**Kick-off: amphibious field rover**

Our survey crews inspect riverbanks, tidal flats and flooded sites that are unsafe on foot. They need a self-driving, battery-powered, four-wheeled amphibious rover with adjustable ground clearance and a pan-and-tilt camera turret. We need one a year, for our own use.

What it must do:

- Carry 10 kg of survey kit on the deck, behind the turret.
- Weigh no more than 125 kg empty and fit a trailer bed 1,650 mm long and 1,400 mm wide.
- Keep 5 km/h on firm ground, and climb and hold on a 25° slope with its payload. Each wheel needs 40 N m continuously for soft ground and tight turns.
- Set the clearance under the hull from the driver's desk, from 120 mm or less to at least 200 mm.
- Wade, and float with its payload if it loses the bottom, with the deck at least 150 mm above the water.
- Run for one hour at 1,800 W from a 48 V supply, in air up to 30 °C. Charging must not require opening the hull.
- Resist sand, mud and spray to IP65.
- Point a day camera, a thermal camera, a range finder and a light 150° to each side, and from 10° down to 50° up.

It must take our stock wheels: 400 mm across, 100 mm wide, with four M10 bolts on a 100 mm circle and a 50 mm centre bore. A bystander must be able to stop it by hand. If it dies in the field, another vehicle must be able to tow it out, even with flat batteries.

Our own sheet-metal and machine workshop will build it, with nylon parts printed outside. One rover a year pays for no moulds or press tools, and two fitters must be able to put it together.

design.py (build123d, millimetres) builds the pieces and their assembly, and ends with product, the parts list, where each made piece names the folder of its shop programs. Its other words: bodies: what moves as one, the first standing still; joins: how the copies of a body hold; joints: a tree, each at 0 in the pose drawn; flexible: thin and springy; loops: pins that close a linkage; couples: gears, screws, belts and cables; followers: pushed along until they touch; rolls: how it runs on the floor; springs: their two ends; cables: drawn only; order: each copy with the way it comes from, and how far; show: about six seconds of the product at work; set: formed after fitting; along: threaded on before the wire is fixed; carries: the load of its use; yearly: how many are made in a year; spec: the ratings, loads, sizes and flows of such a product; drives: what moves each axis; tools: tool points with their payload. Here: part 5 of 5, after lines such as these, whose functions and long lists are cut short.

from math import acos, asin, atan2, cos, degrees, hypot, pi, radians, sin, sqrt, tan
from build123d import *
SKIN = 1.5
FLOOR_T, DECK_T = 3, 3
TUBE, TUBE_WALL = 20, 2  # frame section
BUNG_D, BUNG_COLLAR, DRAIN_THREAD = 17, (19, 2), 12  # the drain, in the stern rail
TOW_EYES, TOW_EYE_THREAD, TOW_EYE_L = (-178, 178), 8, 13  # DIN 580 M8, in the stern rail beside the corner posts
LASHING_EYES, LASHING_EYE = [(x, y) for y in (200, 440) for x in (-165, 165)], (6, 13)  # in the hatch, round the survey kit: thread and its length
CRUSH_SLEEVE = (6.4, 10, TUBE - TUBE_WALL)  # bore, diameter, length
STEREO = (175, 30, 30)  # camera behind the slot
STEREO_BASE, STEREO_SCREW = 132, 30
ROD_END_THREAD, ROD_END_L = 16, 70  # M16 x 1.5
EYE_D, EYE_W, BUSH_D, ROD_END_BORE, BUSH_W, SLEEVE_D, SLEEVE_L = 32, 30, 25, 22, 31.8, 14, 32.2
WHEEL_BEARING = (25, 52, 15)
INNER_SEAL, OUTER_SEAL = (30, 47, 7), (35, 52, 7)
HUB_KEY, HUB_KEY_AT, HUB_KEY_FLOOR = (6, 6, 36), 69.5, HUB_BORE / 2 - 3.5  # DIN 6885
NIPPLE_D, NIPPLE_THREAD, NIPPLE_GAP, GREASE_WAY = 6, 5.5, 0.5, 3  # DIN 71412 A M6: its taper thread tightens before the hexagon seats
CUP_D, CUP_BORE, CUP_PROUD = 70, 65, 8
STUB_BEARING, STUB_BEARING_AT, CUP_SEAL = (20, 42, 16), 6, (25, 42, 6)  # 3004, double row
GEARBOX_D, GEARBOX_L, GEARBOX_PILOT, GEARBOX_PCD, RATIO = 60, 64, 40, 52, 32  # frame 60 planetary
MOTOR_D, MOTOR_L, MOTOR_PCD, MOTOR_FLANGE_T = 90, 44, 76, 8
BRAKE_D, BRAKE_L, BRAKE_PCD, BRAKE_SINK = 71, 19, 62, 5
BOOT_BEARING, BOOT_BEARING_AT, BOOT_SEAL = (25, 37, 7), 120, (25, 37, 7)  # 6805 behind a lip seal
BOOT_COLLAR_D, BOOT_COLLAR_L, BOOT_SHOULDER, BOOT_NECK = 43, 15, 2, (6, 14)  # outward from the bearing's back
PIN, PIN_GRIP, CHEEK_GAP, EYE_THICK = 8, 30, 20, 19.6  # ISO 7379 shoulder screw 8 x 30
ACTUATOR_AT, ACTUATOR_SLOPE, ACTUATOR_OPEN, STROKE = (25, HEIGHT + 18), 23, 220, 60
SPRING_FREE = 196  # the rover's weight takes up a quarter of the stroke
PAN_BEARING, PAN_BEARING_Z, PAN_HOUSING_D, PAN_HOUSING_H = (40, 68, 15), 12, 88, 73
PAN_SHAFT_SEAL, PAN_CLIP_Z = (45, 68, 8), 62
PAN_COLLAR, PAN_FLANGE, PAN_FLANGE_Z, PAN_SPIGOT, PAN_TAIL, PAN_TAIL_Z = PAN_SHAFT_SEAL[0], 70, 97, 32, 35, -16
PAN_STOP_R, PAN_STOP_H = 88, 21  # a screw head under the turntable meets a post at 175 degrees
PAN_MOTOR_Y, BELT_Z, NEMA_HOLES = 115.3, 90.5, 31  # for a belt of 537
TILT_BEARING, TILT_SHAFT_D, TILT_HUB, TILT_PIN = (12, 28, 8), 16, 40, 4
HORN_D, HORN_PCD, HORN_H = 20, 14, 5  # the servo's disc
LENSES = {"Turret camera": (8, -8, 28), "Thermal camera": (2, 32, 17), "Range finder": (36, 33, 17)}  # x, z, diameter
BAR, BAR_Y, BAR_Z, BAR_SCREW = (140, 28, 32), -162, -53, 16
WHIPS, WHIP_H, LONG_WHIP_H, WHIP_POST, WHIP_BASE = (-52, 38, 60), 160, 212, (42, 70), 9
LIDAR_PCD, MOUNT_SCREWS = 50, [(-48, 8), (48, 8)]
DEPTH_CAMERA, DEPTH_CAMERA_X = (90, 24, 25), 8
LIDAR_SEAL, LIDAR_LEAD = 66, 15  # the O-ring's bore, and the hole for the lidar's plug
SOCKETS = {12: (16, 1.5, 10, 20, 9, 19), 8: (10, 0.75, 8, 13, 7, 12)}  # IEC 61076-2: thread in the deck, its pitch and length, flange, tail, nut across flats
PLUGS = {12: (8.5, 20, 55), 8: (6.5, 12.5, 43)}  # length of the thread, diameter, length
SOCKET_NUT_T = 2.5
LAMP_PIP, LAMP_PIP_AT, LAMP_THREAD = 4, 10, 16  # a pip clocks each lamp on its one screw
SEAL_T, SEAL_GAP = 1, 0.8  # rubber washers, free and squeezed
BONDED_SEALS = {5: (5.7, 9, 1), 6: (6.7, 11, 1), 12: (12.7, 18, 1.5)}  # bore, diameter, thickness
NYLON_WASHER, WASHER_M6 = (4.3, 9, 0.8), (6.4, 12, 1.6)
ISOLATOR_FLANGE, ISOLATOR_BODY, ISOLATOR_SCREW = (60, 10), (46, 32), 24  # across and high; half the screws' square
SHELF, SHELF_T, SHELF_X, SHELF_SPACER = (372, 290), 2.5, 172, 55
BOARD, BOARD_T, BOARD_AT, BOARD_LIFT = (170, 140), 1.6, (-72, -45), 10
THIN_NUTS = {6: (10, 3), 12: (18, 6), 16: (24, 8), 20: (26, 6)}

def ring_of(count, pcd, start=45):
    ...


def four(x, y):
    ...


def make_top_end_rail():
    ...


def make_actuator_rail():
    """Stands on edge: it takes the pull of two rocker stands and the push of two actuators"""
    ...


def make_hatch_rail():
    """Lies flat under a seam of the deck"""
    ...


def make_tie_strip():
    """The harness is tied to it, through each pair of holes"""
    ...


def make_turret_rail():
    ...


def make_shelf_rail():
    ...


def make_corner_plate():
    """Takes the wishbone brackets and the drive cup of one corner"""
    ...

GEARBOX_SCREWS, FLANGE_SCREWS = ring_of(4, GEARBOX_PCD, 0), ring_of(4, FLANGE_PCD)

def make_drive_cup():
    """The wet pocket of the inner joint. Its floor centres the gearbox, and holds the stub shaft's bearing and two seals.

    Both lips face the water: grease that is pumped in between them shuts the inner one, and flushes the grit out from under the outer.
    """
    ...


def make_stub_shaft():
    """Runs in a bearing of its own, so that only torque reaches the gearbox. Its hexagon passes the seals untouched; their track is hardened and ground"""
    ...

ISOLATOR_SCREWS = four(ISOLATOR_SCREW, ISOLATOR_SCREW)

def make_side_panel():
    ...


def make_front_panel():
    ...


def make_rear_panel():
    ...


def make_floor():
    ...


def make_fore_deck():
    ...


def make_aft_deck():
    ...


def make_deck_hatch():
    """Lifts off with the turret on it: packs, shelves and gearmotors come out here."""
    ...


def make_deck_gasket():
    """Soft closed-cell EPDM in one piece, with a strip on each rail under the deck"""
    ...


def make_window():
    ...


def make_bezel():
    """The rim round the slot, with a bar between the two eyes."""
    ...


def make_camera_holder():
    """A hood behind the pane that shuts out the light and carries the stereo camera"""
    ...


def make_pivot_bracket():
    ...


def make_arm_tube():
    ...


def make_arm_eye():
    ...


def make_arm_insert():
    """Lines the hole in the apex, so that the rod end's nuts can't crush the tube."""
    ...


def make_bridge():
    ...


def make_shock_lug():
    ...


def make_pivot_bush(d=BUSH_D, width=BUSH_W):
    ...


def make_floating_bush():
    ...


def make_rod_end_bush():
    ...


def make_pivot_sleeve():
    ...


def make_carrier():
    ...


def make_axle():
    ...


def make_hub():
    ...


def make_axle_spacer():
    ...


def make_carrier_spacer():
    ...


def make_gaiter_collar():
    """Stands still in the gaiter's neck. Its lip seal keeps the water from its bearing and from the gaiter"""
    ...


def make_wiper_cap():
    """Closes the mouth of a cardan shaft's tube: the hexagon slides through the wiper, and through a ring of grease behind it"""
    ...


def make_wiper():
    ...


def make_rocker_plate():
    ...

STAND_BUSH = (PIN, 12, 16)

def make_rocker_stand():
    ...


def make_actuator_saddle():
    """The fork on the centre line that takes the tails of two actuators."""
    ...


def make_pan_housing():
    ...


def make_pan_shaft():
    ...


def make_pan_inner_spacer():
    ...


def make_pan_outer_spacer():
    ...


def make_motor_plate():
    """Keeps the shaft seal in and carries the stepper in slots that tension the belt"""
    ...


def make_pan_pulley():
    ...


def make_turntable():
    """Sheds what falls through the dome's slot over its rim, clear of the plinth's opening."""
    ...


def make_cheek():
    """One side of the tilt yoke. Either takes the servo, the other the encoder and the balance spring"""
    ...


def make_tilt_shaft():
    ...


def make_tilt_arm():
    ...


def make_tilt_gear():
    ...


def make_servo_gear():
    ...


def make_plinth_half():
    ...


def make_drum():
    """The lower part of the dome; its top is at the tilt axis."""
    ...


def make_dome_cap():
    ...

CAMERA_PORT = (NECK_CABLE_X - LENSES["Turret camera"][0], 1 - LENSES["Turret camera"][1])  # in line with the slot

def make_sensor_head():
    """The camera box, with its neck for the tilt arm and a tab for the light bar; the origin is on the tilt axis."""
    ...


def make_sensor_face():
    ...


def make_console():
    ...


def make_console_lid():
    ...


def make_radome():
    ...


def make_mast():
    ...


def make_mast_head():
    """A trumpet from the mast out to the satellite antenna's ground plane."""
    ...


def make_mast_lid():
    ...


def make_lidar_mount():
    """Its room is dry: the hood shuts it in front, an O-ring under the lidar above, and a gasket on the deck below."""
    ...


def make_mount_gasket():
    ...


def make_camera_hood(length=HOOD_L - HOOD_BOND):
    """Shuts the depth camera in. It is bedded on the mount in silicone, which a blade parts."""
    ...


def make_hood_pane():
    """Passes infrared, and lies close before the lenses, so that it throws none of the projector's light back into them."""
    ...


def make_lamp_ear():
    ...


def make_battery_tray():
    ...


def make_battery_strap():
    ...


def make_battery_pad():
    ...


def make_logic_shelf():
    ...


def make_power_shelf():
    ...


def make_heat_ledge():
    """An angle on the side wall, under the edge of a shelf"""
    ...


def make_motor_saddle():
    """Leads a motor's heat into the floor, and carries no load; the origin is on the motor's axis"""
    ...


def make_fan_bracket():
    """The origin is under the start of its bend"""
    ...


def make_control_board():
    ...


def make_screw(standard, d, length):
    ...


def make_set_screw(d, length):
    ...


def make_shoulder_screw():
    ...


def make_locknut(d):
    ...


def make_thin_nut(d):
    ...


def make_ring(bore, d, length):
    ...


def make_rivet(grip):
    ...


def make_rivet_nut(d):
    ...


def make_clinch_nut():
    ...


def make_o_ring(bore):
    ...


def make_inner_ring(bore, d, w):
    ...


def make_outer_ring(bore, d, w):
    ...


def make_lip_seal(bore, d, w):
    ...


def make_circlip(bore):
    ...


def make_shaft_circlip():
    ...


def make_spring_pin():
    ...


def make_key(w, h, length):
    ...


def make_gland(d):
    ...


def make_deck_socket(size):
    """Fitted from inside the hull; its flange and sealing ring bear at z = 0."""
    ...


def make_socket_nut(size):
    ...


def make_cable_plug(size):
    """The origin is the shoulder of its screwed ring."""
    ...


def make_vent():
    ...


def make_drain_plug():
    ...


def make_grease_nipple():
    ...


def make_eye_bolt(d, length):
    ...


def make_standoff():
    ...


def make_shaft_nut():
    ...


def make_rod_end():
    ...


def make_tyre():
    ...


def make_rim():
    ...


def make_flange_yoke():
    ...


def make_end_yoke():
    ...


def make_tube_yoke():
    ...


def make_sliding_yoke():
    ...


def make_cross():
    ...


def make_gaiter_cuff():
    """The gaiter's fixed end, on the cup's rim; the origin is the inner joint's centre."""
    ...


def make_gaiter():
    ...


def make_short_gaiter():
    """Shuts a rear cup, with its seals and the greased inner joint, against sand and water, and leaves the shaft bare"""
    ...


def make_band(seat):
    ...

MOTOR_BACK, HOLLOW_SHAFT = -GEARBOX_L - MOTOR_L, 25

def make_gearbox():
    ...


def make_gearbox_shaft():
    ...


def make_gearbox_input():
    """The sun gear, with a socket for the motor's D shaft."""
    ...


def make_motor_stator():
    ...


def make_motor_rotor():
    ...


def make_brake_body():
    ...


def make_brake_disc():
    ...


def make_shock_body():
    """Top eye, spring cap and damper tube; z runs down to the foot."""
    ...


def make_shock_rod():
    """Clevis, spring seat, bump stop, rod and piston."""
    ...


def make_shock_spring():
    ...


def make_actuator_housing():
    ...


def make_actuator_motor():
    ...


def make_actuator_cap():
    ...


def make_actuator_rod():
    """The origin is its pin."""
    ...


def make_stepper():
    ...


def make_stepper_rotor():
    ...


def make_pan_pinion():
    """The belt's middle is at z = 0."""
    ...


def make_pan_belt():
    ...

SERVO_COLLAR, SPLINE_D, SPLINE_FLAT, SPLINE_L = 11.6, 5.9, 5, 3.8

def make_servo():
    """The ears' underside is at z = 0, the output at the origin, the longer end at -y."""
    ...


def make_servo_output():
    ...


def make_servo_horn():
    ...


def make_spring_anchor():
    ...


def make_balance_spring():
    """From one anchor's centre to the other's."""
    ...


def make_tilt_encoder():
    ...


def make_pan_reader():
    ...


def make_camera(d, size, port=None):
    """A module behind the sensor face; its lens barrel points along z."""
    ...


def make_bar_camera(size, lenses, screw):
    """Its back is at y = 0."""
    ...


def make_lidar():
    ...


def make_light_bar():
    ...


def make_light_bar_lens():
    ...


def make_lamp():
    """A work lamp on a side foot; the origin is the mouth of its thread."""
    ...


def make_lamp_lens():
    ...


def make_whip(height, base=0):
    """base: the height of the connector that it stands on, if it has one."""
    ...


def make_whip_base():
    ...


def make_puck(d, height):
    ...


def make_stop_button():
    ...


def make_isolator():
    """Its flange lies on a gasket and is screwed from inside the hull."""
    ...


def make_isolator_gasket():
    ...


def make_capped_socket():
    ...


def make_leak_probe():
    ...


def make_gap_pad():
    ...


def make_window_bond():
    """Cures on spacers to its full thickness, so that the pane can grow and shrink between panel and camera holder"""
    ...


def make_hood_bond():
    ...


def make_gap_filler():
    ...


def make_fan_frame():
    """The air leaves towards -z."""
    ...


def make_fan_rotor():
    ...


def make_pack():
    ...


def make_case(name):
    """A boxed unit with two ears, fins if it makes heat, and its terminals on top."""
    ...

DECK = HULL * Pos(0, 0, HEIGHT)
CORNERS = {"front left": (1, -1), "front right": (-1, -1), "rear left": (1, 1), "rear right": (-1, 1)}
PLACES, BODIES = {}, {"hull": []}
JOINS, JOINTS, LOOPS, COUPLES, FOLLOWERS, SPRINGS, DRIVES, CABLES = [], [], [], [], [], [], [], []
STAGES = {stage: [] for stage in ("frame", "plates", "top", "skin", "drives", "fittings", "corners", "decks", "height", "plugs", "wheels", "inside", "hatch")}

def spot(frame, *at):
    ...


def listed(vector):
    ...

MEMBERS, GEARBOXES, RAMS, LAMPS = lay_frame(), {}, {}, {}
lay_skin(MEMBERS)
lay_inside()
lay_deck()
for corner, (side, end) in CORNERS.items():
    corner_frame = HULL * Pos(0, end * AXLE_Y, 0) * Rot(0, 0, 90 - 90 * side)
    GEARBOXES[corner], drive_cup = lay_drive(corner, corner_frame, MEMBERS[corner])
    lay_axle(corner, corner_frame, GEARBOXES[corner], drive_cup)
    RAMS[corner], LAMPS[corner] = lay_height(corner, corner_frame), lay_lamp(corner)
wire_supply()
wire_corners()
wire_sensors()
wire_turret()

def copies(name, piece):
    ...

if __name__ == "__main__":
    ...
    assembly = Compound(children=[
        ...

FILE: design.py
        *copies("Shelf rail", make_shelf_rail()),  # Shelf rail
        *copies("Top end rail", make_top_end_rail()),  # Top end rail
        *copies("Actuator rail", make_actuator_rail()),  # Actuator rail
        *copies("Hatch rail", make_hatch_rail()),  # Hatch rail
        *copies("Turret rail", make_turret_rail()),  # Turret rail
        *copies("Tie strip", make_tie_strip()),  # Tie strip
        *copies("Corner plate", make_corner_plate()),  # Corner plate
        *copies("Drive cup", make_drive_cup()),  # Drive cup
        *copies("Stub shaft", make_stub_shaft()),  # Stub shaft
        *copies("Floor", make_floor()),  # Floor
        *copies("Front panel", make_front_panel()),  # Front panel
        *copies("Rear panel", make_rear_panel()),  # Rear panel
        *copies("Side panel", make_side_panel()),  # Side panel
        *copies("Fore deck", make_fore_deck()),  # Fore deck
        *copies("Deck hatch", make_deck_hatch()),  # Deck hatch
        *copies("Aft deck", make_aft_deck()),  # Aft deck
        *copies("Deck gasket", make_deck_gasket()),  # Deck gasket
        *copies("Window", make_window()),  # Window
        *copies("Bezel", make_bezel()),  # Bezel
        *copies("Camera holder", make_camera_holder()),  # Camera holder
        *copies("Pivot bracket", make_pivot_bracket()),  # Pivot bracket
        *copies("Arm tube", make_arm_tube()),  # Arm tube
        *copies("Arm eye", make_arm_eye()),  # Arm eye
        *copies("Arm insert", make_arm_insert()),  # Arm insert

        *copies("Bridge", make_bridge()),  # Bridge
        *copies("Shock lug", make_shock_lug()),  # Shock lug
        *copies("Pivot bush", make_pivot_bush()),  # Pivot bush
        *copies("Floating bush", make_floating_bush()),  # Floating bush
        *copies("Rod end bush", make_rod_end_bush()),  # Rod end bush
        *copies("Pivot sleeve", make_pivot_sleeve()),  # Pivot sleeve
        *copies("Carrier", make_carrier()),  # Carrier
        *copies("Axle", make_axle()),  # Axle
        *copies("Hub", make_hub()),  # Hub
        *copies("Axle spacer", make_axle_spacer()),  # Axle spacer
        *copies("Carrier spacer", make_carrier_spacer()),  # Carrier spacer
        *copies("Gaiter collar", make_gaiter_collar()),  # Gaiter collar
        *copies("Wiper cap", make_wiper_cap()),  # Wiper cap
        *copies("Wiper", make_wiper()),  # Wiper
        *copies("Rocker plate", make_rocker_plate()),  # Rocker plate
        *copies("Rocker stand", make_rocker_stand()),  # Rocker stand
        *copies("Actuator saddle", make_actuator_saddle()),  # Actuator saddle
        *copies("Lamp ear", make_lamp_ear()),  # Lamp ear
        *copies("Pan housing", make_pan_housing()),  # Pan housing
        *copies("Pan shaft", make_pan_shaft()),  # Pan shaft
        *copies("Pan inner spacer", make_pan_inner_spacer()),  # Pan inner spacer
        *copies("Pan outer spacer", make_pan_outer_spacer()),  # Pan outer spacer
        *copies("Motor plate", make_motor_plate()),  # Motor plate
        *copies("Cheek", make_cheek()),  # Cheek
        *copies("Tilt arm", make_tilt_arm()),  # Tilt arm
        *copies("Turntable", make_turntable()),  # Turntable
        *copies("Tilt shaft", make_tilt_shaft()),  # Tilt shaft
        *copies("Pan pulley", make_pan_pulley()),  # Pan pulley
        *copies("Tilt gear", make_tilt_gear()),  # Tilt gear
        *copies("Servo gear", make_servo_gear()),  # Servo gear
        *copies("Plinth half", make_plinth_half()),  # Plinth half
        *copies("Drum", make_drum()),  # Drum
        *copies("Dome cap", make_dome_cap()),  # Dome cap
        *copies("Sensor head", make_sensor_head()),  # Sensor head
        *copies("Sensor face", make_sensor_face()),  # Sensor face
        *copies("Console", make_console()),  # Console
        *copies("Console lid", make_console_lid()),  # Console lid
        *copies("Radome", make_radome()),  # Radome
        *copies("Mast head", make_mast_head()),  # Mast head
        *copies("Mast lid", make_mast_lid()),  # Mast lid
        *copies("Mast", make_mast()),  # Mast
        *copies("Lidar mount", make_lidar_mount()),  # Lidar mount
        *copies("Mount gasket", make_mount_gasket()),  # Mount gasket
        *copies("Camera hood", make_camera_hood()),  # Camera hood
        *copies("Hood pane", make_hood_pane()),  # Hood pane
        *copies("Battery tray", make_battery_tray()),  # Battery tray
        *copies("Battery strap", make_battery_strap()),  # Battery strap
        *copies("Logic shelf", make_logic_shelf()),  # Logic shelf
        *copies("Power shelf", make_power_shelf()),  # Power shelf
        *copies("Heat ledge", make_heat_ledge()),  # Heat ledge
        *copies("Motor saddle", make_motor_saddle()),  # Motor saddle
        *copies("Fan bracket", make_fan_bracket()),  # Fan bracket
        *copies("Battery pad", make_battery_pad()),  # Battery pad
        *copies("Control board", make_control_board()),  # Control board
        *copies("Camera screw", make_screw("ISO7045", 3, 8)),  # Camera screw
        *copies("Small screw", make_screw("ISO7045", 3, 10)),  # Small screw
        *copies("Horn screw", make_screw("ISO7045", 3, 6)),  # Horn screw
        *copies("Board screw", make_screw("ISO7045", 3, 6)),  # Board screw
        *copies("Stepper screw", make_screw("ISO4762", 3, 8)),  # Stepper screw
        *copies("Reader screw", make_screw("ISO4762", 3, 20)),  # Reader screw
        *copies("Stop screw", make_screw("ISO4762", 4, 6)),  # Stop screw
        *copies("Case screw", make_screw("ISO4762", 4, 10)),  # Case screw
        *copies("Isolator screw", make_screw("ISO4762", 4, 10)),  # Isolator screw
        *copies("Table screw", make_screw("ISO4762", 4, 10)),  # Table screw
        *copies("Drum screw", make_screw("ISO4762", 4, 10)),  # Drum screw
        *copies("Plate screw", make_screw("ISO4762", 4, 12)),  # Plate screw
        *copies("Fan screw", make_screw("ISO4762", 4, 12)),  # Fan screw
        *copies("Gear screw", make_screw("ISO4762", 4, 20)),  # Gear screw
        *copies("Pulley screw", make_screw("ISO4762", 4, 20)),  # Pulley screw
        *copies("Post screw", make_screw("ISO4762", 4, 25)),  # Post screw
        *copies("Neck screw", make_screw("ISO4762", 4, 40)),  # Neck screw
        *copies("Brake screw", make_screw("ISO4762", 4, 20)),  # Brake screw
        *copies("Motor screw", make_screw("ISO4762", 4, 16)),  # Motor screw
        *copies("Bar screw", make_screw("ISO7380", 4, 12)),  # Bar screw
        *copies("Yoke foot screw", make_screw("ISO4762", 5, 16)),  # Yoke foot screw
        *copies("Gearbox screw", make_screw("ISO4762", 5, 50)),  # Gearbox screw
        *copies("Flange screw", make_screw("ISO4762", 5, 10)),  # Flange screw
        *copies("Strap screw", make_screw("ISO4762", 5, 16)),  # Strap screw
        *copies("Shelf screw", make_screw("ISO4762", 5, 70)),  # Shelf screw
        *copies("Deck screw", make_screw("ISO7380", 6, 20)),  # Deck screw
        *copies("Bracket screw", make_screw("ISO7380", 6, 16)),  # Bracket screw
        *copies("Lamp screw", make_screw("ISO7380", 6, 20)),  # Lamp screw
        *copies("Saddle screw", make_screw("ISO7380", 6, 25)),  # Saddle screw
        *copies("Ear screw", make_screw("ISO7380", 6, 25)),  # Ear screw
        *copies("Stand screw", make_screw("ISO7380", 6, 40)),  # Stand screw
        *copies("Longeron screw", make_screw("ISO7380", 6, 35)),  # Longeron screw
        *copies("Wheel bolt", make_screw("ISO4017", 10, 16)),  # Wheel bolt
        *copies("Pivot bolt", make_screw("ISO4017", 10, 55)),  # Pivot bolt
        *copies("Carrier bolt", make_screw("ISO4017", 10, 65)),  # Carrier bolt
        *copies("Cover screw", make_screw("TAPPING", 2.9, 9.5)),  # Cover screw
        *copies("Shell screw", make_screw("TAPPING", 4.2, 16)),  # Shell screw
        *copies("Pinion screw", make_set_screw(3, 4)),  # Pinion screw
        *copies("Washer M6", make_ring(*WASHER_M6)),  # Washer M6
        *copies("Shell washer", make_ring(*NYLON_WASHER)),  # Shell washer
        *copies("Clinch nut", make_clinch_nut()),  # Clinch nut
        *copies("Pan seal", make_o_ring(PAN_HOUSING_D)),  # Pan seal
        *copies("Lidar seal", make_o_ring(LIDAR_SEAL)),  # Lidar seal
        *copies("Crush sleeve", make_ring(*CRUSH_SLEEVE)),  # Crush sleeve
        *copies("Stop post", make_ring(4.3, 10, PAN_STOP_H)),  # Stop post
        *copies("Bonded seal M5", make_ring(*BONDED_SEALS[5])),  # Bonded seal M5
        *copies("Bonded seal M6", make_ring(*BONDED_SEALS[6])),  # Bonded seal M6
        *copies("Drain seal", make_ring(*BONDED_SEALS[DRAIN_THREAD])),  # Drain seal
        *copies("Locknut M4", make_locknut(4)),  # Locknut M4
        *copies("Locknut M6", make_locknut(6)),  # Locknut M6
        *copies("Locknut M10", make_locknut(10)),  # Locknut M10
        *copies("Axle nut", make_locknut(16)),  # Axle nut
        *copies("Jam nut", make_thin_nut(ROD_END_THREAD)),  # Jam nut
        *copies("Whip nut", make_thin_nut(6)),  # Whip nut
        *copies("Gland nut M12", make_thin_nut(12)),  # Gland nut M12
        *copies("Gland nut M20", make_thin_nut(20)),  # Gland nut M20
        *copies("Axle washer", make_ring(17, 30, 3)),  # Axle washer
        *copies("Tilt pin", make_ring(0, TILT_PIN, TILT_HUB)),  # Tilt pin
        *copies("Yoke pin", make_spring_pin()),  # Yoke pin
        *copies("Tilt magnet", make_ring(0, 6, 3)),  # Tilt magnet
        *copies("Gland M12", make_gland(12)),  # Gland M12
        *copies("Gland M20", make_gland(20)),  # Gland M20
        *copies("Deck socket M12", make_deck_socket(12)),  # Deck socket M12
        *copies("Deck socket M8", make_deck_socket(8)),  # Deck socket M8
        *copies("Socket seal M12", make_ring(SOCKETS[12][0], SOCKETS[12][3], SEAL_T)),  # Socket seal M12
        *copies("Socket seal M8", make_ring(SOCKETS[8][0], SOCKETS[8][3], SEAL_T)),  # Socket seal M8
        *copies("Socket nut M12", make_socket_nut(12)),  # Socket nut M12
        *copies("Socket nut M8", make_socket_nut(8)),  # Socket nut M8
        *copies("Cable plug M12", make_cable_plug(12)),  # Cable plug M12
        *copies("Cable plug M8", make_cable_plug(8)),  # Cable plug M8
        *copies("Wheel bearing outer ring", make_outer_ring(*WHEEL_BEARING)),  # Wheel bearing outer ring
        *copies("Wheel bearing inner ring", make_inner_ring(*WHEEL_BEARING)),  # Wheel bearing inner ring
        *copies("Stub bearing outer ring", make_outer_ring(*STUB_BEARING)),  # Stub bearing outer ring
        *copies("Stub bearing inner ring", make_inner_ring(*STUB_BEARING)),  # Stub bearing inner ring
        *copies("Gaiter bearing outer ring", make_outer_ring(*BOOT_BEARING)),  # Gaiter bearing outer ring
        *copies("Gaiter bearing inner ring", make_inner_ring(*BOOT_BEARING)),  # Gaiter bearing inner ring
        *copies("Tilt bearing outer ring", make_outer_ring(*TILT_BEARING)),  # Tilt bearing outer ring
        *copies("Tilt bearing inner ring", make_inner_ring(*TILT_BEARING)),  # Tilt bearing inner ring
        *copies("Pan bearing outer ring", make_outer_ring(*PAN_BEARING)),  # Pan bearing outer ring
        *copies("Pan bearing inner ring", make_inner_ring(*PAN_BEARING)),  # Pan bearing inner ring
        *copies("Panel rivet", make_rivet(SKIN + TUBE_WALL)),  # Panel rivet
        *copies("Floor rivet", make_rivet(FLOOR_T + TUBE_WALL)),  # Floor rivet
        *copies("Rivet nut M5", make_rivet_nut(5)),  # Rivet nut M5
        *copies("Rivet nut M6", make_rivet_nut(6)),  # Rivet nut M6
        *copies("Shoulder screw", make_shoulder_screw()),  # Shoulder screw
        *copies("Standoff", make_standoff()),  # Standoff
        *copies("Shelf spacer", make_ring(5.3, 10, SHELF_SPACER)),  # Shelf spacer
        *copies("Pan nut", make_shaft_nut()),  # Pan nut
        *copies("Panel ring", make_ring(22, 29, 6)),  # Panel ring
        *copies("Circlip", make_circlip(WHEEL_BEARING[1])),  # Circlip
        *copies("Cup circlip", make_circlip(STUB_BEARING[1])),  # Cup circlip
        *copies("Pan circlip", make_circlip(PAN_BEARING[1])),  # Pan circlip
        *copies("Stub circlip", make_shaft_circlip()),  # Stub circlip
        *copies("Hub key", make_key(*HUB_KEY)),  # Hub key
        *copies("Stand bush", make_ring(*STAND_BUSH)),  # Stand bush
        *copies("Cup seal", make_lip_seal(*CUP_SEAL)),  # Cup seal
        *copies("Gaiter seal", make_lip_seal(*BOOT_SEAL)),  # Gaiter seal
        *copies("Grease nipple", make_grease_nipple()),  # Grease nipple
        *copies("Axle seal", make_lip_seal(*INNER_SEAL)),  # Axle seal
        *copies("Hub seal", make_lip_seal(*OUTER_SEAL)),  # Hub seal
        *copies("Pan shaft seal", make_lip_seal(*PAN_SHAFT_SEAL)),  # Pan shaft seal
        *copies("Drain plug", make_drain_plug()),  # Drain plug
        *copies("Vent", make_vent()),  # Vent
        *copies("Rod end", make_rod_end()),  # Rod end
        *copies("Tyre", make_tyre()),  # Tyre
        *copies("Rim", make_rim()),  # Rim
        *copies("End yoke", make_end_yoke()),  # End yoke
        *copies("Flange yoke", make_flange_yoke()),  # Flange yoke
        *copies("Cross", make_cross()),  # Cross
        *copies("Tube yoke", make_tube_yoke()),  # Tube yoke
        *copies("Sliding yoke", make_sliding_yoke()),  # Sliding yoke
        *copies("Gaiter cuff", make_gaiter_cuff()),  # Gaiter cuff
        *copies("Gaiter", make_gaiter()),  # Gaiter
        *copies("Short gaiter cuff", make_gaiter_cuff()),  # Short gaiter cuff
        *copies("Short gaiter", make_short_gaiter()),  # Short gaiter
        *copies("Gaiter clamp", make_band(CUP_D)),  # Gaiter clamp
        *copies("Neck clamp", make_band(BOOT_COLLAR_D)),  # Neck clamp
        *copies("Gearbox", make_gearbox()),  # Gearbox
        *copies("Gearbox shaft", make_gearbox_shaft()),  # Gearbox shaft
        *copies("Gearbox input", make_gearbox_input()),  # Gearbox input
        *copies("Motor stator", make_motor_stator()),  # Motor stator
        *copies("Motor rotor", make_motor_rotor()),  # Motor rotor
        *copies("Brake", make_brake_body()),  # Brake
        *copies("Brake disc", make_brake_disc()),  # Brake disc
        *copies("Damper", make_shock_body()),  # Damper
        *copies("Damper rod", make_shock_rod()),  # Damper rod
        *copies("Spring", make_shock_spring()),  # Spring
        *copies("Actuator housing", make_actuator_housing()),  # Actuator housing
        *copies("Actuator motor", make_actuator_motor()),  # Actuator motor
        *copies("Actuator cap", make_actuator_cap()),  # Actuator cap
        *copies("Actuator rod", make_actuator_rod()),  # Actuator rod
        *copies("Stepper", make_stepper()),  # Stepper
        *copies("Stepper rotor", make_stepper_rotor()),  # Stepper rotor
        *copies("Pan pinion", make_pan_pinion()),  # Pan pinion
        *copies("Pan belt", make_pan_belt()),  # Pan belt
        *copies("Servo", make_servo()),  # Servo
        *copies("Servo output", make_servo_output()),  # Servo output
        *copies("Servo horn", make_servo_horn()),  # Servo horn
        *copies("Spring anchor", make_spring_anchor()),  # Spring anchor
        *copies("Balance spring", make_balance_spring()),  # Balance spring
        *copies("Tilt encoder", make_tilt_encoder()),  # Tilt encoder
        *copies("Pan encoder ring", make_ring(PAN_TAIL + 0.05, 50, 8)),  # Pan encoder ring
        *copies("Pan encoder reader", make_pan_reader()),  # Pan encoder reader
        *copies("Turret camera", make_camera(LENSES["Turret camera"][2], 34, CAMERA_PORT)),  # Turret camera
        *copies("Thermal camera", make_camera(LENSES["Thermal camera"][2], 21)),  # Thermal camera
        *copies("Range finder", make_camera(LENSES["Range finder"][2], 21)),  # Range finder
        *copies("Stereo camera", make_bar_camera(STEREO, (-STEREO_BASE / 2, STEREO_BASE / 2), STEREO_SCREW)),  # Stereo camera
        *copies("Depth camera", make_bar_camera(DEPTH_CAMERA, (-30, -8, 30), 22.5)),  # Depth camera
        *copies("Lidar", make_lidar()),  # Lidar
        *copies("Light bar", make_light_bar()),  # Light bar
        *copies("Light bar lens", make_light_bar_lens()),  # Light bar lens
        *copies("Lamp", make_lamp()),  # Lamp
        *copies("Lamp lens", make_lamp_lens()),  # Lamp lens
        *copies("Whip", make_whip(WHIP_H)),  # Whip
        *copies("Long whip", make_whip(LONG_WHIP_H, WHIP_BASE)),  # Long whip
        *copies("Whip base", make_whip_base()),  # Whip base
        *copies("Telemetry antenna", make_puck(50, 24)),  # Telemetry antenna
        *copies("Satellite antenna", make_puck(110, 16)),  # Satellite antenna
        *copies("Panel seal", make_ring(22, 29.5, SEAL_T)),  # Panel seal
        *copies("Seal M12", make_ring(12, 16, SEAL_T)),  # Seal M12
        *copies("Seal M20", make_ring(20, 26, SEAL_T)),  # Seal M20
        *copies("Stop button", make_stop_button()),  # Stop button
        *copies("Isolator", make_isolator()),  # Isolator
        *copies("Isolator gasket", make_isolator_gasket()),  # Isolator gasket
        *copies("Charge socket", make_capped_socket()),  # Charge socket
        *copies("Tow socket", make_capped_socket()),  # Tow socket
        *copies("Tow eye", make_eye_bolt(TOW_EYE_THREAD, TOW_EYE_L)),  # Tow eye
        *copies("Lashing eye", make_eye_bolt(*LASHING_EYE)),  # Lashing eye
        *copies("Leak probe", make_leak_probe()),  # Leak probe
        *copies("Gap pad", make_gap_pad()),  # Gap pad
        *copies("Gap filler", make_gap_filler()),  # Gap filler
        *copies("Window bond", make_window_bond()),  # Window bond
        *copies("Hood bond", make_hood_bond()),  # Hood bond
        *copies("Fan frame", make_fan_frame()),  # Fan frame
        *copies("Fan rotor", make_fan_rotor()),  # Fan rotor
        *copies("Battery pack", make_pack()),  # Battery pack
        *copies("Motor controller", make_case("Motor controller")),  # Motor controller
        *copies("Contactor", make_case("Contactor")),  # Contactor
        *copies("Precharger", make_case("Precharger")),  # Precharger
        *copies("Charge fuse", make_case("Fuse holder")),  # Charge fuse
        *copies("Charge diode", make_case("Diode")),  # Charge diode
        *copies("Logic fuse", make_case("Fuse holder")),  # Logic fuse
        *copies("Fuse block", make_case("Fuse block")),  # Fuse block
        *copies("Main fuse", make_case("Main fuse")),  # Main fuse
        *copies("Bus bar", make_case("Bus bar")),  # Bus bar
        *copies("Logic converter", make_case("Converter")),  # Logic converter
        *copies("Drive converter", make_case("Converter")),  # Drive converter
        *copies("Computer", make_case("Computer")),  # Computer
        *copies("Radio", make_case("Radio")),  # Radio
        *copies("Navigation unit", make_case("Navigation unit")),  # Navigation unit
    ])


# ---------------------------------------------------------------- product
AL6061, AL5052 = "aluminium 6061-T6", "aluminium 5052-H32"
SS304, SS316, SS420 = "stainless steel 304", "stainless steel 316", "stainless steel 420"
S235, S355, CRMO = "mild steel S235", "structural steel S355", "alloy steel 42CrMo4"
HULL_PAINT, BLACK, ANODISED, PRINTED = "#f2f2ee paint", "black paint", "black anodised", "#2b2d33 plastic"
STEEL, DARK_STEEL, PLASTIC, GLOSS, RUBBER = "stainless steel", "blackened steel", "black plastic", "#101216 plastic", "black rubber"
WHEEL = "pneumatic wheel 4.00-8, chevron tyre 400 x 100 with inner tube, steel rim, four holes on 100"
# At full droop, 39 degrees, 69 N m of the shaft's rating are left, over the drive's 64; standing, it bears the 71 at which a brake slips.
CARDAN = "telescopic cardan shaft DIN 808, two universal joints 22 x 45, 45 deg, 230 N m, flange 58 and hexagon bore 17, tube ground to 25 k6, nitrocarburised and oxidised"
BEARING_6805 = "stainless ball bearing S6805-2RS, 25 x 37 x 7, waterproof grease"
MOTOR = "brushless motor 90 x 44, 48 V 400 W, 2700 rpm, 1.4 N m at 10 A, class F, Hall sensors, thermistor, double shaft 10"
GEARBOX = "planetary gearbox 60, two stages, 32:1, 44 N m, 70 N m peak, hollow output with hexagon 17"
GAITER = "rubber shaft gaiter 80 x 140, ends 70 and 43"
SHORT_GAITER = "rubber joint gaiter 76 x 60, two folds, ends 70 and 43, 40 deg each way"
BRAKE = "slim spring-applied brake 2 N m, 12 V 10 W, bore 10, 71 x 19"
COILOVER = f"coilover shock absorber 316 long, stroke 70, spring 7 x 52, free length {SPRING_FREE}, 19 N/mm"
ACTUATOR = "electric linear actuator 12 V 3 A, 1500 N, 6 mm/s, stroke 60, self-locking, end switches, potentiometer, IP66"
STEPPER = "sealed stepper motor NEMA 17, 68 long, 1.4 A a phase, 0.65 N m, stainless shaft with lip seal, moulded lead, IP67"
SERVO = "waterproof digital servo 40 x 20, 5 V 2 A, 270 deg, 3.2 N m"
RING_ENCODER = "magnetic encoder ring and reader 50, bore 35, absolute 12 bit, 3.3 V"
FAN_UNIT = "axial fan 92 x 92 x 25, 12 V 2.6 W, 87 m3/h"
LONG_WHIP, BEARING_3004 = "whip antenna 868 MHz, 212 long, bulkhead stud", "double-row angular contact ball bearing 3004-2RS, 20 x 42 x 16"
LIGHT_BAR, WORK_LAMP = "LED light bar 12 V 9 W, IP67", "LED work lamp 12 V 12 W, 78 x 78, IP67"
GLAZING = "elastic neutral-cure silicone glazing adhesive, from a cartridge"


def made(folder, material, finish):
    return {"folder": folder, "material": material, "finish": finish}


def standard(name, finish=STEEL):
    return {"bought": name, "finish": finish}


def unit(name, material, finish, grams, *threads):
    return {"bought": name, "material": material, "finish": finish, "grams": grams, **({"threads": list(threads)} if threads else {})}


def male(d, pitch, start, end):
    return {"male": True, "d": d, "pitch": pitch, "from": list(start), "to": list(end)}


def female(d, pitch, start, end):
    return {**male(d, pitch, start, end), "male": False}


def connector(size, rating, socket_grams, nut_grams, plug_grams):
    """A deck socket with its sealing washer and nut, and the plug that goes into it."""
    (thread, pitch, high, flange, _, _), seat = SOCKETS[size], (0, 0, 0)
    return {f"Deck socket M{size}": unit(f"circular panel socket M{size}, {rating}, rear mount, potted leads, IP67 mated or not", "brass", "nickel", socket_grams,
                                         male(thread, pitch, seat, (0, 0, high)), female(size, 1, (0, 0, high), (0, 0, 1))),
            f"Socket seal M{size}": unit(f"sealing washer {thread} x {flange} x 1, EPDM", "rubber EPDM", RUBBER, 0.2),
            f"Socket nut M{size}": unit(f"lock nut M{thread} x {pitch}", "brass", "nickel", nut_grams, female(thread, pitch, seat, (0, 0, SOCKET_NUT_T))),
            f"Cable plug M{size}": unit(f"circular cable plug M{size}, {rating}, straight, IP67", "PA6 and brass", PLASTIC, plug_grams, male(size, 1, seat, (0, 0, -PLUGS[size][0])))}


def each(part, value):
    return {f"{corner} {part}": value for corner in CORNERS}


PANEL_THREAD = male(22, 1.5, (0, 0, 0), (0, 0, -13))

product = {
    "name": "Amphibious four-wheeled field rover",
    "yearly": 1,
    "pieces": {
        "Bottom longeron": made("bottom_longeron", AL6061, "aluminium"),
        "Top longeron": made("top_longeron", AL6061, "aluminium"),
        "Corner post": made("corner_post", AL6061, "aluminium"),
        "Side post": made("side_post", AL6061, "aluminium"),
        "Bottom end rail": made("bottom_end_rail", AL6061, "aluminium"),
        "Stern rail": made("stern_rail", AL6061, "aluminium"),
        "Drain bung": made("drain_bung", AL6061, "aluminium"),
        "Tow bung": made("tow_bung", AL6061, "aluminium"),
        "Battery rail": made("battery_rail", AL6061, "aluminium"),
        "Shelf rail": made("shelf_rail", AL6061, "aluminium"),
        "Top end rail": made("top_end_rail", AL6061, "aluminium"),
        "Actuator rail": made("actuator_rail", AL6061, "aluminium"),
        "Hatch rail": made("hatch_rail", AL6061, "aluminium"),
        "Turret rail": made("turret_rail", AL6061, "aluminium"),
        "Tie strip": made("tie_strip", AL5052, "aluminium"),
        "Corner plate": made("corner_plate", AL6061, "aluminium"),
        "Drive cup": made("drive_cup", AL6061, BLACK),
        "Stub shaft": made("stub_shaft", SS420, "stainless steel"),
        "Floor": made("floor", AL5052, HULL_PAINT),
        "Front panel": made("front_panel", AL5052, HULL_PAINT),
        "Rear panel": made("rear_panel", AL5052, HULL_PAINT),
        "Side panel": made("side_panel", AL5052, HULL_PAINT),
        "Fore deck": made("fore_deck", AL5052, HULL_PAINT),
        "Deck hatch": made("deck_hatch", AL5052, HULL_PAINT),
        "Aft deck": made("aft_deck", AL5052, HULL_PAINT),
        "Deck gasket": made("deck_gasket", "foam", "black rubber"),
        "Window": made("window", "acrylic", "#1a2022 clear"),
        "Bezel": made("bezel", AL5052, HULL_PAINT),
        "Camera holder": made("camera_holder", "PA12", PRINTED),
        "Pivot bracket": made("pivot_bracket", S355, BLACK),
        "Arm tube": made("arm_tube", S235, BLACK),
        "Arm eye": made("arm_eye", S235, BLACK),
        "Arm insert": made("arm_insert", S235, BLACK),
        "Bridge": made("bridge", S355, BLACK),
        "Shock lug": made("shock_lug", S355, BLACK),
        "Pivot bush": made("pivot_bush", "acetal (POM)", "black plastic"),
        "Floating bush": made("floating_bush", "acetal (POM)", "black plastic"),
        "Rod end bush": made("rod_end_bush", "acetal (POM)", "black plastic"),
        "Pivot sleeve": made("pivot_sleeve", SS304, "stainless steel"),
        "Carrier": made("carrier", AL6061, ANODISED),
        "Axle": made("axle", CRMO, "nickel"),
        "Hub": made("hub", AL6061, "grey anodised aluminium"),
        "Axle spacer": made("axle_spacer", SS304, "stainless steel"),
        "Carrier spacer": made("carrier_spacer", AL6061, "aluminium"),
        "Gaiter collar": made("gaiter_collar", AL6061, ANODISED),
        "Wiper cap": made("wiper_cap", AL6061, ANODISED),
        "Wiper": made("wiper", "rubber NBR", RUBBER),
        "Rocker plate": made("rocker_plate", AL6061, ANODISED),
        "Rocker stand": made("rocker_stand", AL6061, ANODISED),
        "Actuator saddle": made("actuator_saddle", AL6061, ANODISED),
        "Lamp ear": made("lamp_ear", AL5052, BLACK),
        "Pan housing": made("pan_housing", AL6061, "aluminium"),
        "Pan shaft": made("pan_shaft", AL6061, "grey anodised aluminium"),
        "Pan inner spacer": made("pan_inner_spacer", AL6061, "aluminium"),
        "Pan outer spacer": made("pan_outer_spacer", AL6061, "aluminium"),
        "Motor plate": made("motor_plate", AL6061, "aluminium"),
        "Cheek": made("cheek", AL6061, "aluminium"),
        "Tilt arm": made("tilt_arm", AL6061, "aluminium"),
        "Turntable": made("turntable", AL6061, ANODISED),
        "Tilt shaft": made("tilt_shaft", SS304, "stainless steel"),
        "Pan pulley": made("pan_pulley", "PA12", "white plastic"),
        "Tilt gear": made("tilt_gear", "PA12", "white plastic"),
        "Servo gear": made("servo_gear", "PA12", "white plastic"),
        "Plinth half": made("plinth_half", "PA12", PRINTED),
        "Drum": made("drum", "PA12", PRINTED),
        "Dome cap": made("dome_cap", "PA12", PRINTED),
        "Sensor head": made("sensor_head", "PA12", PRINTED),
        "Sensor face": made("sensor_face", "PA12", PRINTED),
        "Console": made("console", "PA12", PRINTED),
        "Console lid": made("console_lid", "acetal (POM)", PRINTED),
        "Radome": made("radome", "PA12", PRINTED),
        "Mast head": made("mast_head", "PA12", PRINTED),
        "Mast lid": made("mast_lid", "PA12", PRINTED),
        "Mast": made("mast", AL6061, ANODISED),
        "Lidar mount": made("lidar_mount", "PA12", "#e23a3a plastic"),
        "Mount gasket": made("mount_gasket", "foam", "black rubber"),
        "Camera hood": made("camera_hood", "PA12", PRINTED),
        "Hood pane": made("hood_pane", "acrylic", "#1a2022 clear"),
        "Battery tray": made("battery_tray", AL5052, "aluminium"),
        "Battery strap": made("battery_strap", AL5052, "aluminium"),
        "Logic shelf": made("logic_shelf", AL5052, "aluminium"),
        "Power shelf": made("power_shelf", AL5052, "aluminium"),
        "Heat ledge": made("heat_ledge", AL6061, "aluminium"),
        "Motor saddle": made("motor_saddle", AL6061, "aluminium"),
        "Fan bracket": made("fan_bracket", AL5052, "aluminium"),
        "Battery pad": made("battery_pad", "foam", "black rubber"),
        "Control board": made("control_board", "FR4", "green"),
        "Camera screw": standard("ISO7045 M3x8"),
        "Small screw": standard("ISO7045 M3x10"),
        "Horn screw": standard("ISO7045 M3x6"),
        "Board screw": standard("ISO7045 M3x6"),
        "Stepper screw": standard("ISO4762 M3x8"),
        "Reader screw": standard("ISO4762 M3x20"),
        "Stop screw": standard("ISO4762 M4x6"),
        "Case screw": standard("ISO4762 M4x10"),
        "Isolator screw": standard("ISO4762 M4x10"),
        "Table screw": standard("ISO4762 M4x10"),
        "Drum screw": standard("ISO4762 M4x10"),
        "Plate screw": standard("ISO4762 M4x12"),
        "Fan screw": standard("ISO4762 M4x12"),
        "Gear screw": standard("ISO4762 M4x20"),
        "Pulley screw": standard("ISO4762 M4x20"),
        "Post screw": standard("ISO4762 M4x25"),
        "Neck screw": standard("ISO4762 M4x40"),
        "Brake screw": standard("ISO4762 M4x20"),
        "Motor screw": standard("ISO4762 M4x16"),
        "Bar screw": standard("ISO7380 M4x12"),
        "Yoke foot screw": standard("ISO4762 M5x16"),
        "Gearbox screw": standard("ISO4762 M5x50"),
        "Flange screw": standard("ISO4762 M5x10 10.9", "zinc flake steel"),  # tightened to 9.5 N m on dry faces: the flange drives by friction
        "Strap screw": standard("ISO4762 M5x16"),
        "Shelf screw": standard("ISO4762 M5x70"),
        "Deck screw": standard("ISO7380 M6x20"),
        "Bracket screw": standard("ISO7380 M6x16"),
        "Lamp screw": standard("ISO7380 M6x20"),
        "Saddle screw": standard("ISO7380 M6x25"),
        "Ear screw": standard("ISO7380 M6x25", "blackened steel"),
        "Stand screw": standard("ISO7380 M6x40"),
        "Longeron screw": standard("ISO7380 M6x35"),
        "Wheel bolt": standard("ISO4017 M10x16"),
        "Pivot bolt": standard("ISO4017 M10x55"),
        "Carrier bolt": standard("ISO4017 M10x65"),
        "Cover screw": standard("TAPPING 2.9x9.5", "blackened steel"),
        "Shell screw": standard("TAPPING 4.2x16"),
        "Pinion screw": standard("ISO4026 M3x4"),
        "Washer M6": standard("ISO7089 M6"),
        "Shell washer": standard("NYLON M4", "white plastic"),
        "Clinch nut": standard("CLINCH M4"),
        "Pan seal": standard("ORING 88x2", RUBBER),
        "Lidar seal": standard("ORING 66x2", RUBBER),
        "Crush sleeve": unit("aluminium spacer 10 x 6.4 x 18", "aluminium", "aluminium", 2.3),
        "Stop post": unit("aluminium spacer 10 x 4.3 x 21", "aluminium", "aluminium", 3.6),
        "Bonded seal M5": unit("bonded seal M5, 5.7 x 9 x 1, stainless with nitrile lip", SS304, STEEL, 0.2),
        "Bonded seal M6": unit("bonded seal M6, 6.7 x 11 x 1, stainless with nitrile lip", SS304, STEEL, 0.3),
        "Drain seal": unit("bonded seal M12, 12.7 x 18 x 1.5, stainless with nitrile lip", SS304, STEEL, 1.1),
        "Locknut M4": standard("ISO10511 M4"),
        "Locknut M6": standard("ISO7040 M6"),
        "Locknut M10": standard("ISO7040 M10"),
        "Axle nut": standard("ISO10511 M16x1.5"),
        "Jam nut": standard("ISO4035 M16x1.5"),
        "Whip nut": standard("ISO4035 M6"),
        "Gland nut M12": standard("ISO4035 M12x1.5"),
        "Gland nut M20": unit("gland lock nut M20 x 1.5", "PA6", PLASTIC, 2, female(20, 1.5, (0, 0, 0), (0, 0, THIN_NUTS[20][1]))),
        "Axle washer": standard("ISO7089 M16"),
        "Tilt pin": standard("ISO2338 4x40"),
        "Yoke pin": unit("slotted spring pin ISO 8752 5 x 40, heavy duty, stainless", SS304, STEEL, 3.7),
        "Tilt magnet": unit("diametrically magnetised disc magnet 6 x 3, N35H", "neodymium", "nickel", 0.6),
        "Gland M12": standard("GLAND M12", "black plastic"),
        "Gland M20": unit("sealing gland M20 x 1.5 with split multi-hole insert, for plugs to 15 across, IP68", "PA6", PLASTIC, 11, male(20, 1.5, (0, 0, 0), (0, 0, -10))),
        **connector(12, "L-coded, 5 pins, 63 V 16 A", 20, 2.5, 23),
        **connector(8, "A-coded, 3 pins, 60 V 3 A", 5.7, 1, 6),
        "Wheel bearing outer ring": standard("BEARING 6205"),
        "Wheel bearing inner ring": standard("BEARING 6205"),
        "Stub bearing outer ring": unit(BEARING_3004, "bearing steel", "steel", 55),
        "Stub bearing inner ring": unit(BEARING_3004, "bearing steel", "steel", 35),
        "Gaiter bearing outer ring": unit(BEARING_6805, "stainless steel 440C", STEEL, 13),
        "Gaiter bearing inner ring": unit(BEARING_6805, "stainless steel 440C", STEEL, 9),
        "Tilt bearing outer ring": standard("BEARING 6001"),
        "Tilt bearing inner ring": standard("BEARING 6001"),
        "Pan bearing outer ring": unit("ball bearing 6008-2RS, 40 x 68 x 15", "bearing steel", "steel", 95),
        "Pan bearing inner ring": unit("ball bearing 6008-2RS, 40 x 68 x 15", "bearing steel", "steel", 95),
        "Panel rivet": {**unit("closed-end blind rivet 4.8 x 9.5, dome head", "aluminium", "aluminium", 1.2), "set": True},
        "Floor rivet": {**unit("closed-end blind rivet 4.8 x 11, dome head", "aluminium", "aluminium", 1.3), "set": True},
        "Rivet nut M5": unit("blind rivet nut M5, flat head, sheet 0.5-3, stainless", SS304, STEEL, 2, female(5, 0.8, (0, 0, -6.5), (0, 0, -12))),
        "Rivet nut M6": unit("blind rivet nut M6, flat head, sheet 0.5-3, stainless", SS304, STEEL, 4.3, female(6, 1, (0, 0, -7.5), (0, 0, -14))),
        "Shoulder screw": unit("shoulder screw 8 x 30, M6, ISO 7379, stainless A2-70", SS304, STEEL, 19, male(6, 1, (0, 0, -PIN_GRIP), (0, 0, -PIN_GRIP - 11))),
        "Standoff": unit("hexagon standoff M3 x 10, male-female", "brass", "brass", 2, male(3, 0.5, (0, 0, 0), (0, 0, -6)), female(3, 0.5, (0, 0, BOARD_LIFT), (0, 0, BOARD_LIFT - 7))),
        "Shelf spacer": unit("aluminium spacer 10 x 5.3 x 55", "aluminium", "aluminium", 8.4),
        "Pan nut": unit("self-locking shaft nut M40 x 1.5, size KM8", "steel", "zinc steel", 80, female(40, 1.5, (0, 0, 0), (0, 0, 9))),
        "Panel ring": unit("fixing ring M22 x 1.5", "PA6", "grey plastic", 4, female(22, 1.5, (0, 0, 0), (0, 0, 6))),
        "Circlip": {**unit("bore circlip DIN 472 52 x 2, groove 55 x 2.15", "spring steel", "blackened steel", 8), "flexible": True},
        "Cup circlip": {**unit("bore circlip DIN 472 42 x 1.75, groove 44.5 x 1.85", "spring steel", "blackened steel", 5.4), "flexible": True},
        "Pan circlip": {**unit("bore circlip DIN 472 68 x 2.5, groove 71 x 2.65", "spring steel", "blackened steel", 16), "flexible": True},
        "Stub circlip": {**unit("shaft circlip DIN 471 20 x 1.2, groove 19 x 1.3", "spring steel", "blackened steel", 1.3), "flexible": True},
        "Hub key": unit("parallel key DIN 6885 A 6 x 6 x 36", SS420, STEEL, 10),
        "Stand bush": unit("sintered bronze bush 8 x 12 x 16", "sintered bronze", "bronze", 7),
        "Cup seal": unit("rotary shaft seal 25 x 42 x 6, double lip, stainless spring, nbr", "rubber NBR", RUBBER, 10),
        "Gaiter seal": unit("rotary shaft seal 25 x 37 x 7, double lip, stainless spring, nbr", "rubber NBR", RUBBER, 8),
        "Grease nipple": unit("grease nipple M6, DIN 71412 A, straight, stainless", SS304, STEEL, 3.1, male(NIPPLE_D, 1, (0, 0, 0), (0, 0, -NIPPLE_THREAD))),
        "Axle seal": unit("rotary shaft seal 30 x 47 x 7, double lip, nbr", "rubber NBR", RUBBER, 13),
        "Hub seal": unit("rotary shaft seal 35 x 52 x 7, double lip, nbr", "rubber NBR", RUBBER, 15),
        "Pan shaft seal": unit("rotary shaft seal 45 x 68 x 8, double lip, nbr", "rubber NBR", RUBBER, 28),
        "Drain plug": unit("screw plug DIN908 M12x1.5, stainless, hexagon socket 6", SS316, STEEL, 13, male(DRAIN_THREAD, 1.5, (0, 0, 0), (0, 0, -12))),
        "Vent": unit("membrane vent plug M12 x 1.5, IP68", "PA6", PLASTIC, 6, male(12, 1.5, (0, 0, 0), (0, 0, -10))),
        "Rod end": unit("bush-type rod end M16 x 1.5, eye 32 x 30, bore 22", CRMO, BLACK, 185, male(ROD_END_THREAD, 1.5, (-EYE_D / 2 - 1, 0, 0), (-ROD_END_L, 0, 0))),
        "Tyre": unit(WHEEL, "rubber", "#232325 rubber", 2100),
        "Rim": unit(WHEEL, "steel", "#d9d3c3 paint", 1000),
        "End yoke": unit(CARDAN, "steel", DARK_STEEL, 248),
        "Flange yoke": unit(CARDAN, "steel", DARK_STEEL, 124),
        "Cross": unit(CARDAN, "steel", DARK_STEEL, 60),
        "Tube yoke": unit(CARDAN, "steel", DARK_STEEL, 361),
        "Sliding yoke": unit(CARDAN, "steel", DARK_STEEL, 374),
        "Gaiter cuff": {**unit(GAITER, "rubber CR", RUBBER, 12), "flexible": True},
        "Gaiter": {**unit(GAITER, "rubber CR", RUBBER, 55), "flexible": True},
        "Short gaiter cuff": {**unit(SHORT_GAITER, "rubber CR", RUBBER, 12), "flexible": True},

        "Short gaiter": {**unit(SHORT_GAITER, "rubber CR", RUBBER, 22), "flexible": True},
        "Gaiter clamp": {**unit("stepless ear clamp 73 x 6, hose clip", SS304, DARK_STEEL, 9), "flexible": True},
        "Neck clamp": {**unit("stepless ear clamp 46 x 6, hose clip", SS304, DARK_STEEL, 6), "flexible": True},
        "Gearbox": unit(GEARBOX, "aluminium and steel", "aluminium", 660, *[female(5, 0.8, (x, y, 0), (x, y, -10)) for x, y in GEARBOX_SCREWS]),
        "Gearbox shaft": unit(GEARBOX, "steel", "ground steel", 235),
        "Gearbox input": unit(GEARBOX, "steel", "ground steel", 40),
        "Motor stator": unit(MOTOR, "aluminium, steel and copper", BLACK, 750, *[female(4, 0.7, (x, y, -GEARBOX_L), (x, y, -GEARBOX_L - 10)) for x, y in ring_of(4, MOTOR_PCD)],
                             *[female(4, 0.7, (x, y, MOTOR_BACK), (x, y, MOTOR_BACK + 10)) for x, y in ring_of(3, BRAKE_PCD, 60)]),
        "Motor rotor": unit(MOTOR, "steel and magnets", "ground steel", 350),
        "Brake": unit(BRAKE, "steel", "zinc steel", 355),
        "Brake disc": unit(BRAKE, "steel hub with linings", DARK_STEEL, 45),
        "Damper": unit(COILOVER, "steel and aluminium", BLACK, 380),
        "Damper rod": unit(COILOVER, "steel and aluminium", "aluminium", 190),
        "Spring": unit(COILOVER, "spring steel", BLACK, 620),
        "Actuator housing": unit(ACTUATOR, "aluminium and zinc", "aluminium", 400),
        "Actuator motor": unit(ACTUATOR, "steel", BLACK, 260),
        "Actuator cap": unit(ACTUATOR, "steel", "zinc steel", 15),
        "Actuator rod": unit(ACTUATOR, "chromed steel", "chrome", 217),
        "Stepper": unit(STEPPER, "steel and aluminium", BLACK, 470, *[female(3, 0.5, (x, y, 0), (x, y, -4.5)) for x, y in four(NEMA_HOLES / 2, NEMA_HOLES / 2)]),
        "Stepper rotor": unit(STEPPER, "stainless steel and magnets", STEEL, 100),
        "Pan pinion": unit("flanged toothed pulley, 16 teeth of 3 mm round-tooth pitch, bore 5", AL6061, "aluminium", 7, female(3, 0.5, (2.5, 0, -10), (6, 0, -10))),
        "Pan belt": {**unit("timing belt round-tooth 3 mm, 9 wide, endless, 537 long, 179 teeth", "rubber", RUBBER, 11), "flexible": True},
        "Servo": unit(SERVO, "PA6-GF30", PLASTIC, 64),
        "Servo output": unit(SERVO, "brass", "brass", 2, female(3, 0.5, (0, 0, SERVO_COLLAR + SPLINE_L), (0, 0, SERVO_COLLAR + SPLINE_L - 7))),
        "Servo horn": unit("servo disc horn 25T, 20 across, four M3 on 14", AL6061, "aluminium", 3, *[female(3, 0.5, (x, y, HORN_H), (x, y, HORN_H - 3.5)) for x, y in ring_of(4, HORN_PCD)]),
        "Spring anchor": unit("grooved anchor post M4, 14 long, stainless", SS304, STEEL, 4, male(4, 0.7, (0, 0, 0), (0, 0, -8))),
        "Balance spring": {**unit("tension spring 1 x 10, 36 coils, with hooks, free length 53, 0.33 N/mm, initial tension 3 N", SS304, STEEL, 7), "flexible": True},
        "Tilt encoder": unit("magnetic angle sensor, 12 bit, 3.3 V, potted", "PA6", PLASTIC, 9),
        "Pan encoder ring": unit(RING_ENCODER, "steel", DARK_STEEL, 55),
        "Pan encoder reader": unit(RING_ENCODER, "zinc", "zinc", 25),
        "Turret camera": unit("USB camera module with two-port hub, 5 V 1.5 W, IP67", "aluminium", GLOSS, 45),
        "Thermal camera": unit("thermal camera module 5 V 0.5 W, IP67", "aluminium", GLOSS, 20),
        "Range finder": unit("laser range finder module 5 V 0.5 W, IP67", "aluminium", GLOSS, 18),
        "Stereo camera": unit("USB stereo camera 5 V 2 W, 175 x 30 x 30", "aluminium", GLOSS, 166, *[female(3, 0.5, (x, 0, 0), (x, -7, 0)) for x in (-STEREO_SCREW, STEREO_SCREW)]),
        "Depth camera": unit("USB depth camera 5 V 2 W, 90 x 25 x 24", "aluminium", GLOSS, 72, *[female(3, 0.5, (x, 0, 0), (x, -7, 0)) for x in (-22.5, 22.5)]),
        "Lidar": unit("scanning lidar 5 V 2.5 W, IP65", "PC", "#30333a plastic", 165, *[female(3, 0.5, (x, 0, 0), (x, 0, 7)) for x in (-LIDAR_PCD / 2, LIDAR_PCD / 2)]),
        "Light bar": unit(LIGHT_BAR, "aluminium", BLACK, 140, *[female(4, 0.7, (x, 0, 0), (x, -9, 0)) for x in (-BAR_SCREW, BAR_SCREW)]),
        "Light bar lens": unit(LIGHT_BAR, "PC", "#f2f2ee plastic", 18),
        "Lamp": unit(WORK_LAMP, "aluminium", BLACK, 190, female(6, 1, (0, 0, 0), (LAMP_THREAD, 0, 0))),
        "Lamp lens": unit(WORK_LAMP, "PC", "#f2f2ee plastic", 25),
        "Whip": unit("whip antenna 2.4 GHz, 160 long, bulkhead stud", "TPU", PLASTIC, 20, male(6, 1, (0, 0, 0), (0, 0, -9))),
        "Long whip": unit(LONG_WHIP, "TPU", PLASTIC, 18),
        "Whip base": unit(LONG_WHIP, "brass", "brass", 10, male(6, 1, (0, 0, 0), (0, 0, -9))),
        "Telemetry antenna": unit("LTE puck antenna, adhesive base", "ABS", PLASTIC, 40),
        "Satellite antenna": unit("GNSS patch antenna, adhesive base", "ABS", "white plastic", 110),
        "Panel seal": unit("sealing washer 22 x 29.5 x 1, EPDM", "rubber EPDM", RUBBER, 0.4),
        "Seal M12": unit("sealing washer 12 x 16 x 1, EPDM", "rubber EPDM", RUBBER, 0.2),
        "Seal M20": unit("sealing washer 20 x 26 x 1, EPDM", "rubber EPDM", RUBBER, 0.2),
        "Isolator gasket": unit("flange gasket 60 x 60 x 1, EPDM", "rubber EPDM", RUBBER, 2),
        "Stop button": unit("emergency stop button 22 mm, 40 mm head, twist release, 2 NC, IP67", "PA6", "red plastic", 56, PANEL_THREAD),
        "Isolator": unit("battery isolator switch 48 V 100 A, flange 60 x 60, two M8 studs with covers, IP67", "PA6", "red plastic", 180,
                         *[female(4, 0.7, (x, y, SEAL_GAP), (x, y, SEAL_GAP + ISOLATOR_FLANGE[1] - 1.5)) for x, y in ISOLATOR_SCREWS]),
        "Charge socket": unit("circular charging socket 2-pole 60 V 10 A with cap, IP68", "PA6", PLASTIC, 25, PANEL_THREAD),
        "Tow socket": unit("circular socket 3-pole 12 V 10 A with cap, IP68", "PA6", PLASTIC, 25, PANEL_THREAD),
        "Tow eye": unit("eye bolt DIN580 M8, 140 kg, stainless A2", SS304, STEEL, 47, male(TOW_EYE_THREAD, 1.25, (0, 0, 0), (0, 0, -TOW_EYE_L))),
        "Lashing eye": unit("eye bolt M6 x 13, collar 20, ring 20 inside, stainless A2", SS304, STEEL, 45, male(LASHING_EYE[0], 1, (0, 0, 0), (0, 0, -LASHING_EYE[1]))),
        "Leak probe": unit("water leak probe 3.3 V, adhesive base", "ABS", "blue plastic", 8),
        "Gap pad": unit("thermal gap pad 70 x 20 x 1.5, 3 W/m K, self-adhesive, punched", "silicone", "grey rubber", 6),
        "Gap filler": unit("two-part thermal gap filler 3 W/m K, from a cartridge", "silicone", "grey rubber", 7),
        "Window bond": unit(GLAZING, "silicone", RUBBER, 8),
        "Hood bond": unit(GLAZING, "silicone", RUBBER, 0.3),
        "Fan frame": unit(FAN_UNIT, "PBT-GF30", PLASTIC, 50),
        "Fan rotor": unit(FAN_UNIT, "PBT-GF30", PLASTIC, 34),
        "Battery pack": unit("lithium-ion battery pack 48 V 28 Ah, 40 A, with BMS protection, thermistor and touch-proof plugs", "lithium-ion cells", "blue plastic", 7000),
        "Motor controller": unit("brushless motor controller 48 V 30 A peak, adjustable current limit, Hall and thermistor inputs, CAN", "aluminium", ANODISED, 220),
        "Contactor": unit("DC contactor 48 V 100 A, coil 12 V 0.3 A", "PA6", PLASTIC, 300),
        "Precharger": unit("contactor precharger 48 V, with 12 V key input and coil output", "ABS", PLASTIC, 50),
        "Charge fuse": unit("blade fuse 10 A 58 V in holder", "PA6", PLASTIC, 15),
        "Charge diode": unit("ideal diode module 60 V 15 A, potted", "aluminium", ANODISED, 50),
        "Logic fuse": unit("blade fuse 5 A 58 V in holder", "PA6", PLASTIC, 15),
        "Fuse block": unit("fuse block 58 V 100 A, five ways, blade fuses 4 x 30 A and 15 A", "PA6", PLASTIC, 120),
        "Main fuse": unit("bolt-down fuse 80 A 58 V in holder", "PA6", PLASTIC, 60),
        "Bus bar": unit("bus bar 100 A, six studs, insulated base", "brass and PA6", "brass", 110),
        "Logic converter": unit("DC-DC converter 48 V to 12 V 5 A, short-circuit proof", "aluminium", "aluminium", 240),
        "Drive converter": unit("DC-DC converter 48 V to 12 V 30 A, short-circuit proof", "aluminium", "aluminium", 320),
        "Computer": unit("fanless embedded computer 12 V 25 W", "aluminium", ANODISED, 520),
        "Radio": unit("radio modem 2.4 GHz, 868 MHz and LTE, 5 V 5 W", "aluminium", "aluminium", 90),
        "Navigation unit": unit("GNSS receiver with inertial unit, 5 V 1 W", "aluminium", "red paint", 45),
    },
    "bodies": BODIES,
    "joins": JOINS,  # screws without a locknut go in with medium thread locker
    "joints": JOINTS,
    "loops": LOOPS,
    "couples": COUPLES,
    "followers": FOLLOWERS,
    "springs": SPRINGS,
    "drives": DRIVES,
    "rolls": {"along": [0, -1, 0], "wheels": [[f"{corner} wheel", f"Tyre-{k + 1}"] for k, corner in enumerate(CORNERS)], "driven_by": "front left wheel"},
    "tools": [{"on": "Deck hatch-1", "at": listed(spot(DECK, 0, 320, 0)), "payload_kg": 10}],
    # 48 V: two packs of 40 A each, 80 A fuse, isolator, contactor, fuse block (16 mm2); 4 mm2 behind 30 A to each motor controller.
    # The charging socket lies behind the isolator, a 10 A fuse and an ideal diode: its pins are dead until a charger feeds them.
    # 12 V 5 A for the logic: a converter behind a 5 A fuse, ahead of the contactor, so that a stop leaves computer and controller awake. The board makes 5 V and 3.3 V of it.
    # 12 V 30 A for the drives: a converter behind 15 A, after the contactor. Each branch has a fuse on the board: 7 A for an actuator, 5 A for the brakes' feed,
    # 2 A for a brake, a lamp, the light bar, the stepper and the converter that makes the servo's 5 V 3 A, 1 A for the two fans (0.44 A), and 6.3 A ahead of the 10 A diode
    # that backs up the logic (3.8 A).
    # Wheel motors: one controller each, with a phase cable (3 x 2.5 mm2) and a cable for Hall sensors and thermistor; a CAN line runs from the board through all four.
    # Each controller is limited to 16 A: 64 N m at the wheel, under the gearbox's 70 and under what the cardan shaft bears at any ride height.
    # Four brakes (12 V, 3.3 A in all): one MOSFET output; they grip when unpowered. Lamps and light bar (12 V, 4.8 A in all): two MOSFET outputs.
    # Height actuators (12 V 3 A, 5 A peak): one VNH5019 bridge each; five cores carry motor and potentiometer. Pan stepper (1.4 A): DRV8825. Tilt servo: 5 V and a pulse output.
    # Pan and tilt encoders and the leak probes at bow and stern: 3.3 V and analogue inputs. Cameras, range finder, lidar, radio and navigation unit: the computer's USB ports.
    # The stop button's first contact and the board's watchdog output lie in series with the precharger's key input, which feeds the contactor's coil: either takes the power
    # from every drive. Its second contact lies in the brakes' feed, so they close at once, even while the rolling motors keep the bus up.
    # Towing: whenever the brakes lose their own feed (flat packs, a blown fuse, the stop button) a relay drops and lays them across the tow socket; 12 V 3.3 A from
    # the towing vehicle or a booster pack then lift them through a 5 A fuse, and keep the contactor open and the relay dropped, even while the rolling motors feed the bus.
    # The wheels then roll, whatever the packs, fuses, firmware or stop button do; if the lead comes off, the brakes close. A stub shaft is turned to its screws the same way.
    "cables": CABLES,
    "order": [step for steps in STAGES.values() for step in steps],
    "show": [
        {"move": {**each("drive", 360), **each("height", 0), "pan": 50}, "seconds": 2.5},
        {"move": {**each("height", -STROKE), "tilt": 45}, "seconds": 1.5},
        {"move": {"pan": -60, "tilt": -10}, "seconds": 1.2},
        {"move": {**each("height", 0), "pan": 0, "tilt": 0}, "seconds": 1.3},
    ],
    "carries": [{"on": ["Deck hatch-1"], "newtons": 100}],
    "spec": {
        "grams": 114000,
        "volts": 48, "watts": 1800, "run_hours": 1, "ip": 65,
        "loads": [{"joint": f"{corner} drive", "newton_metres": 40} for corner in CORNERS],
        "mates": [["Hub-1", "PCD 100"]],
    },
}
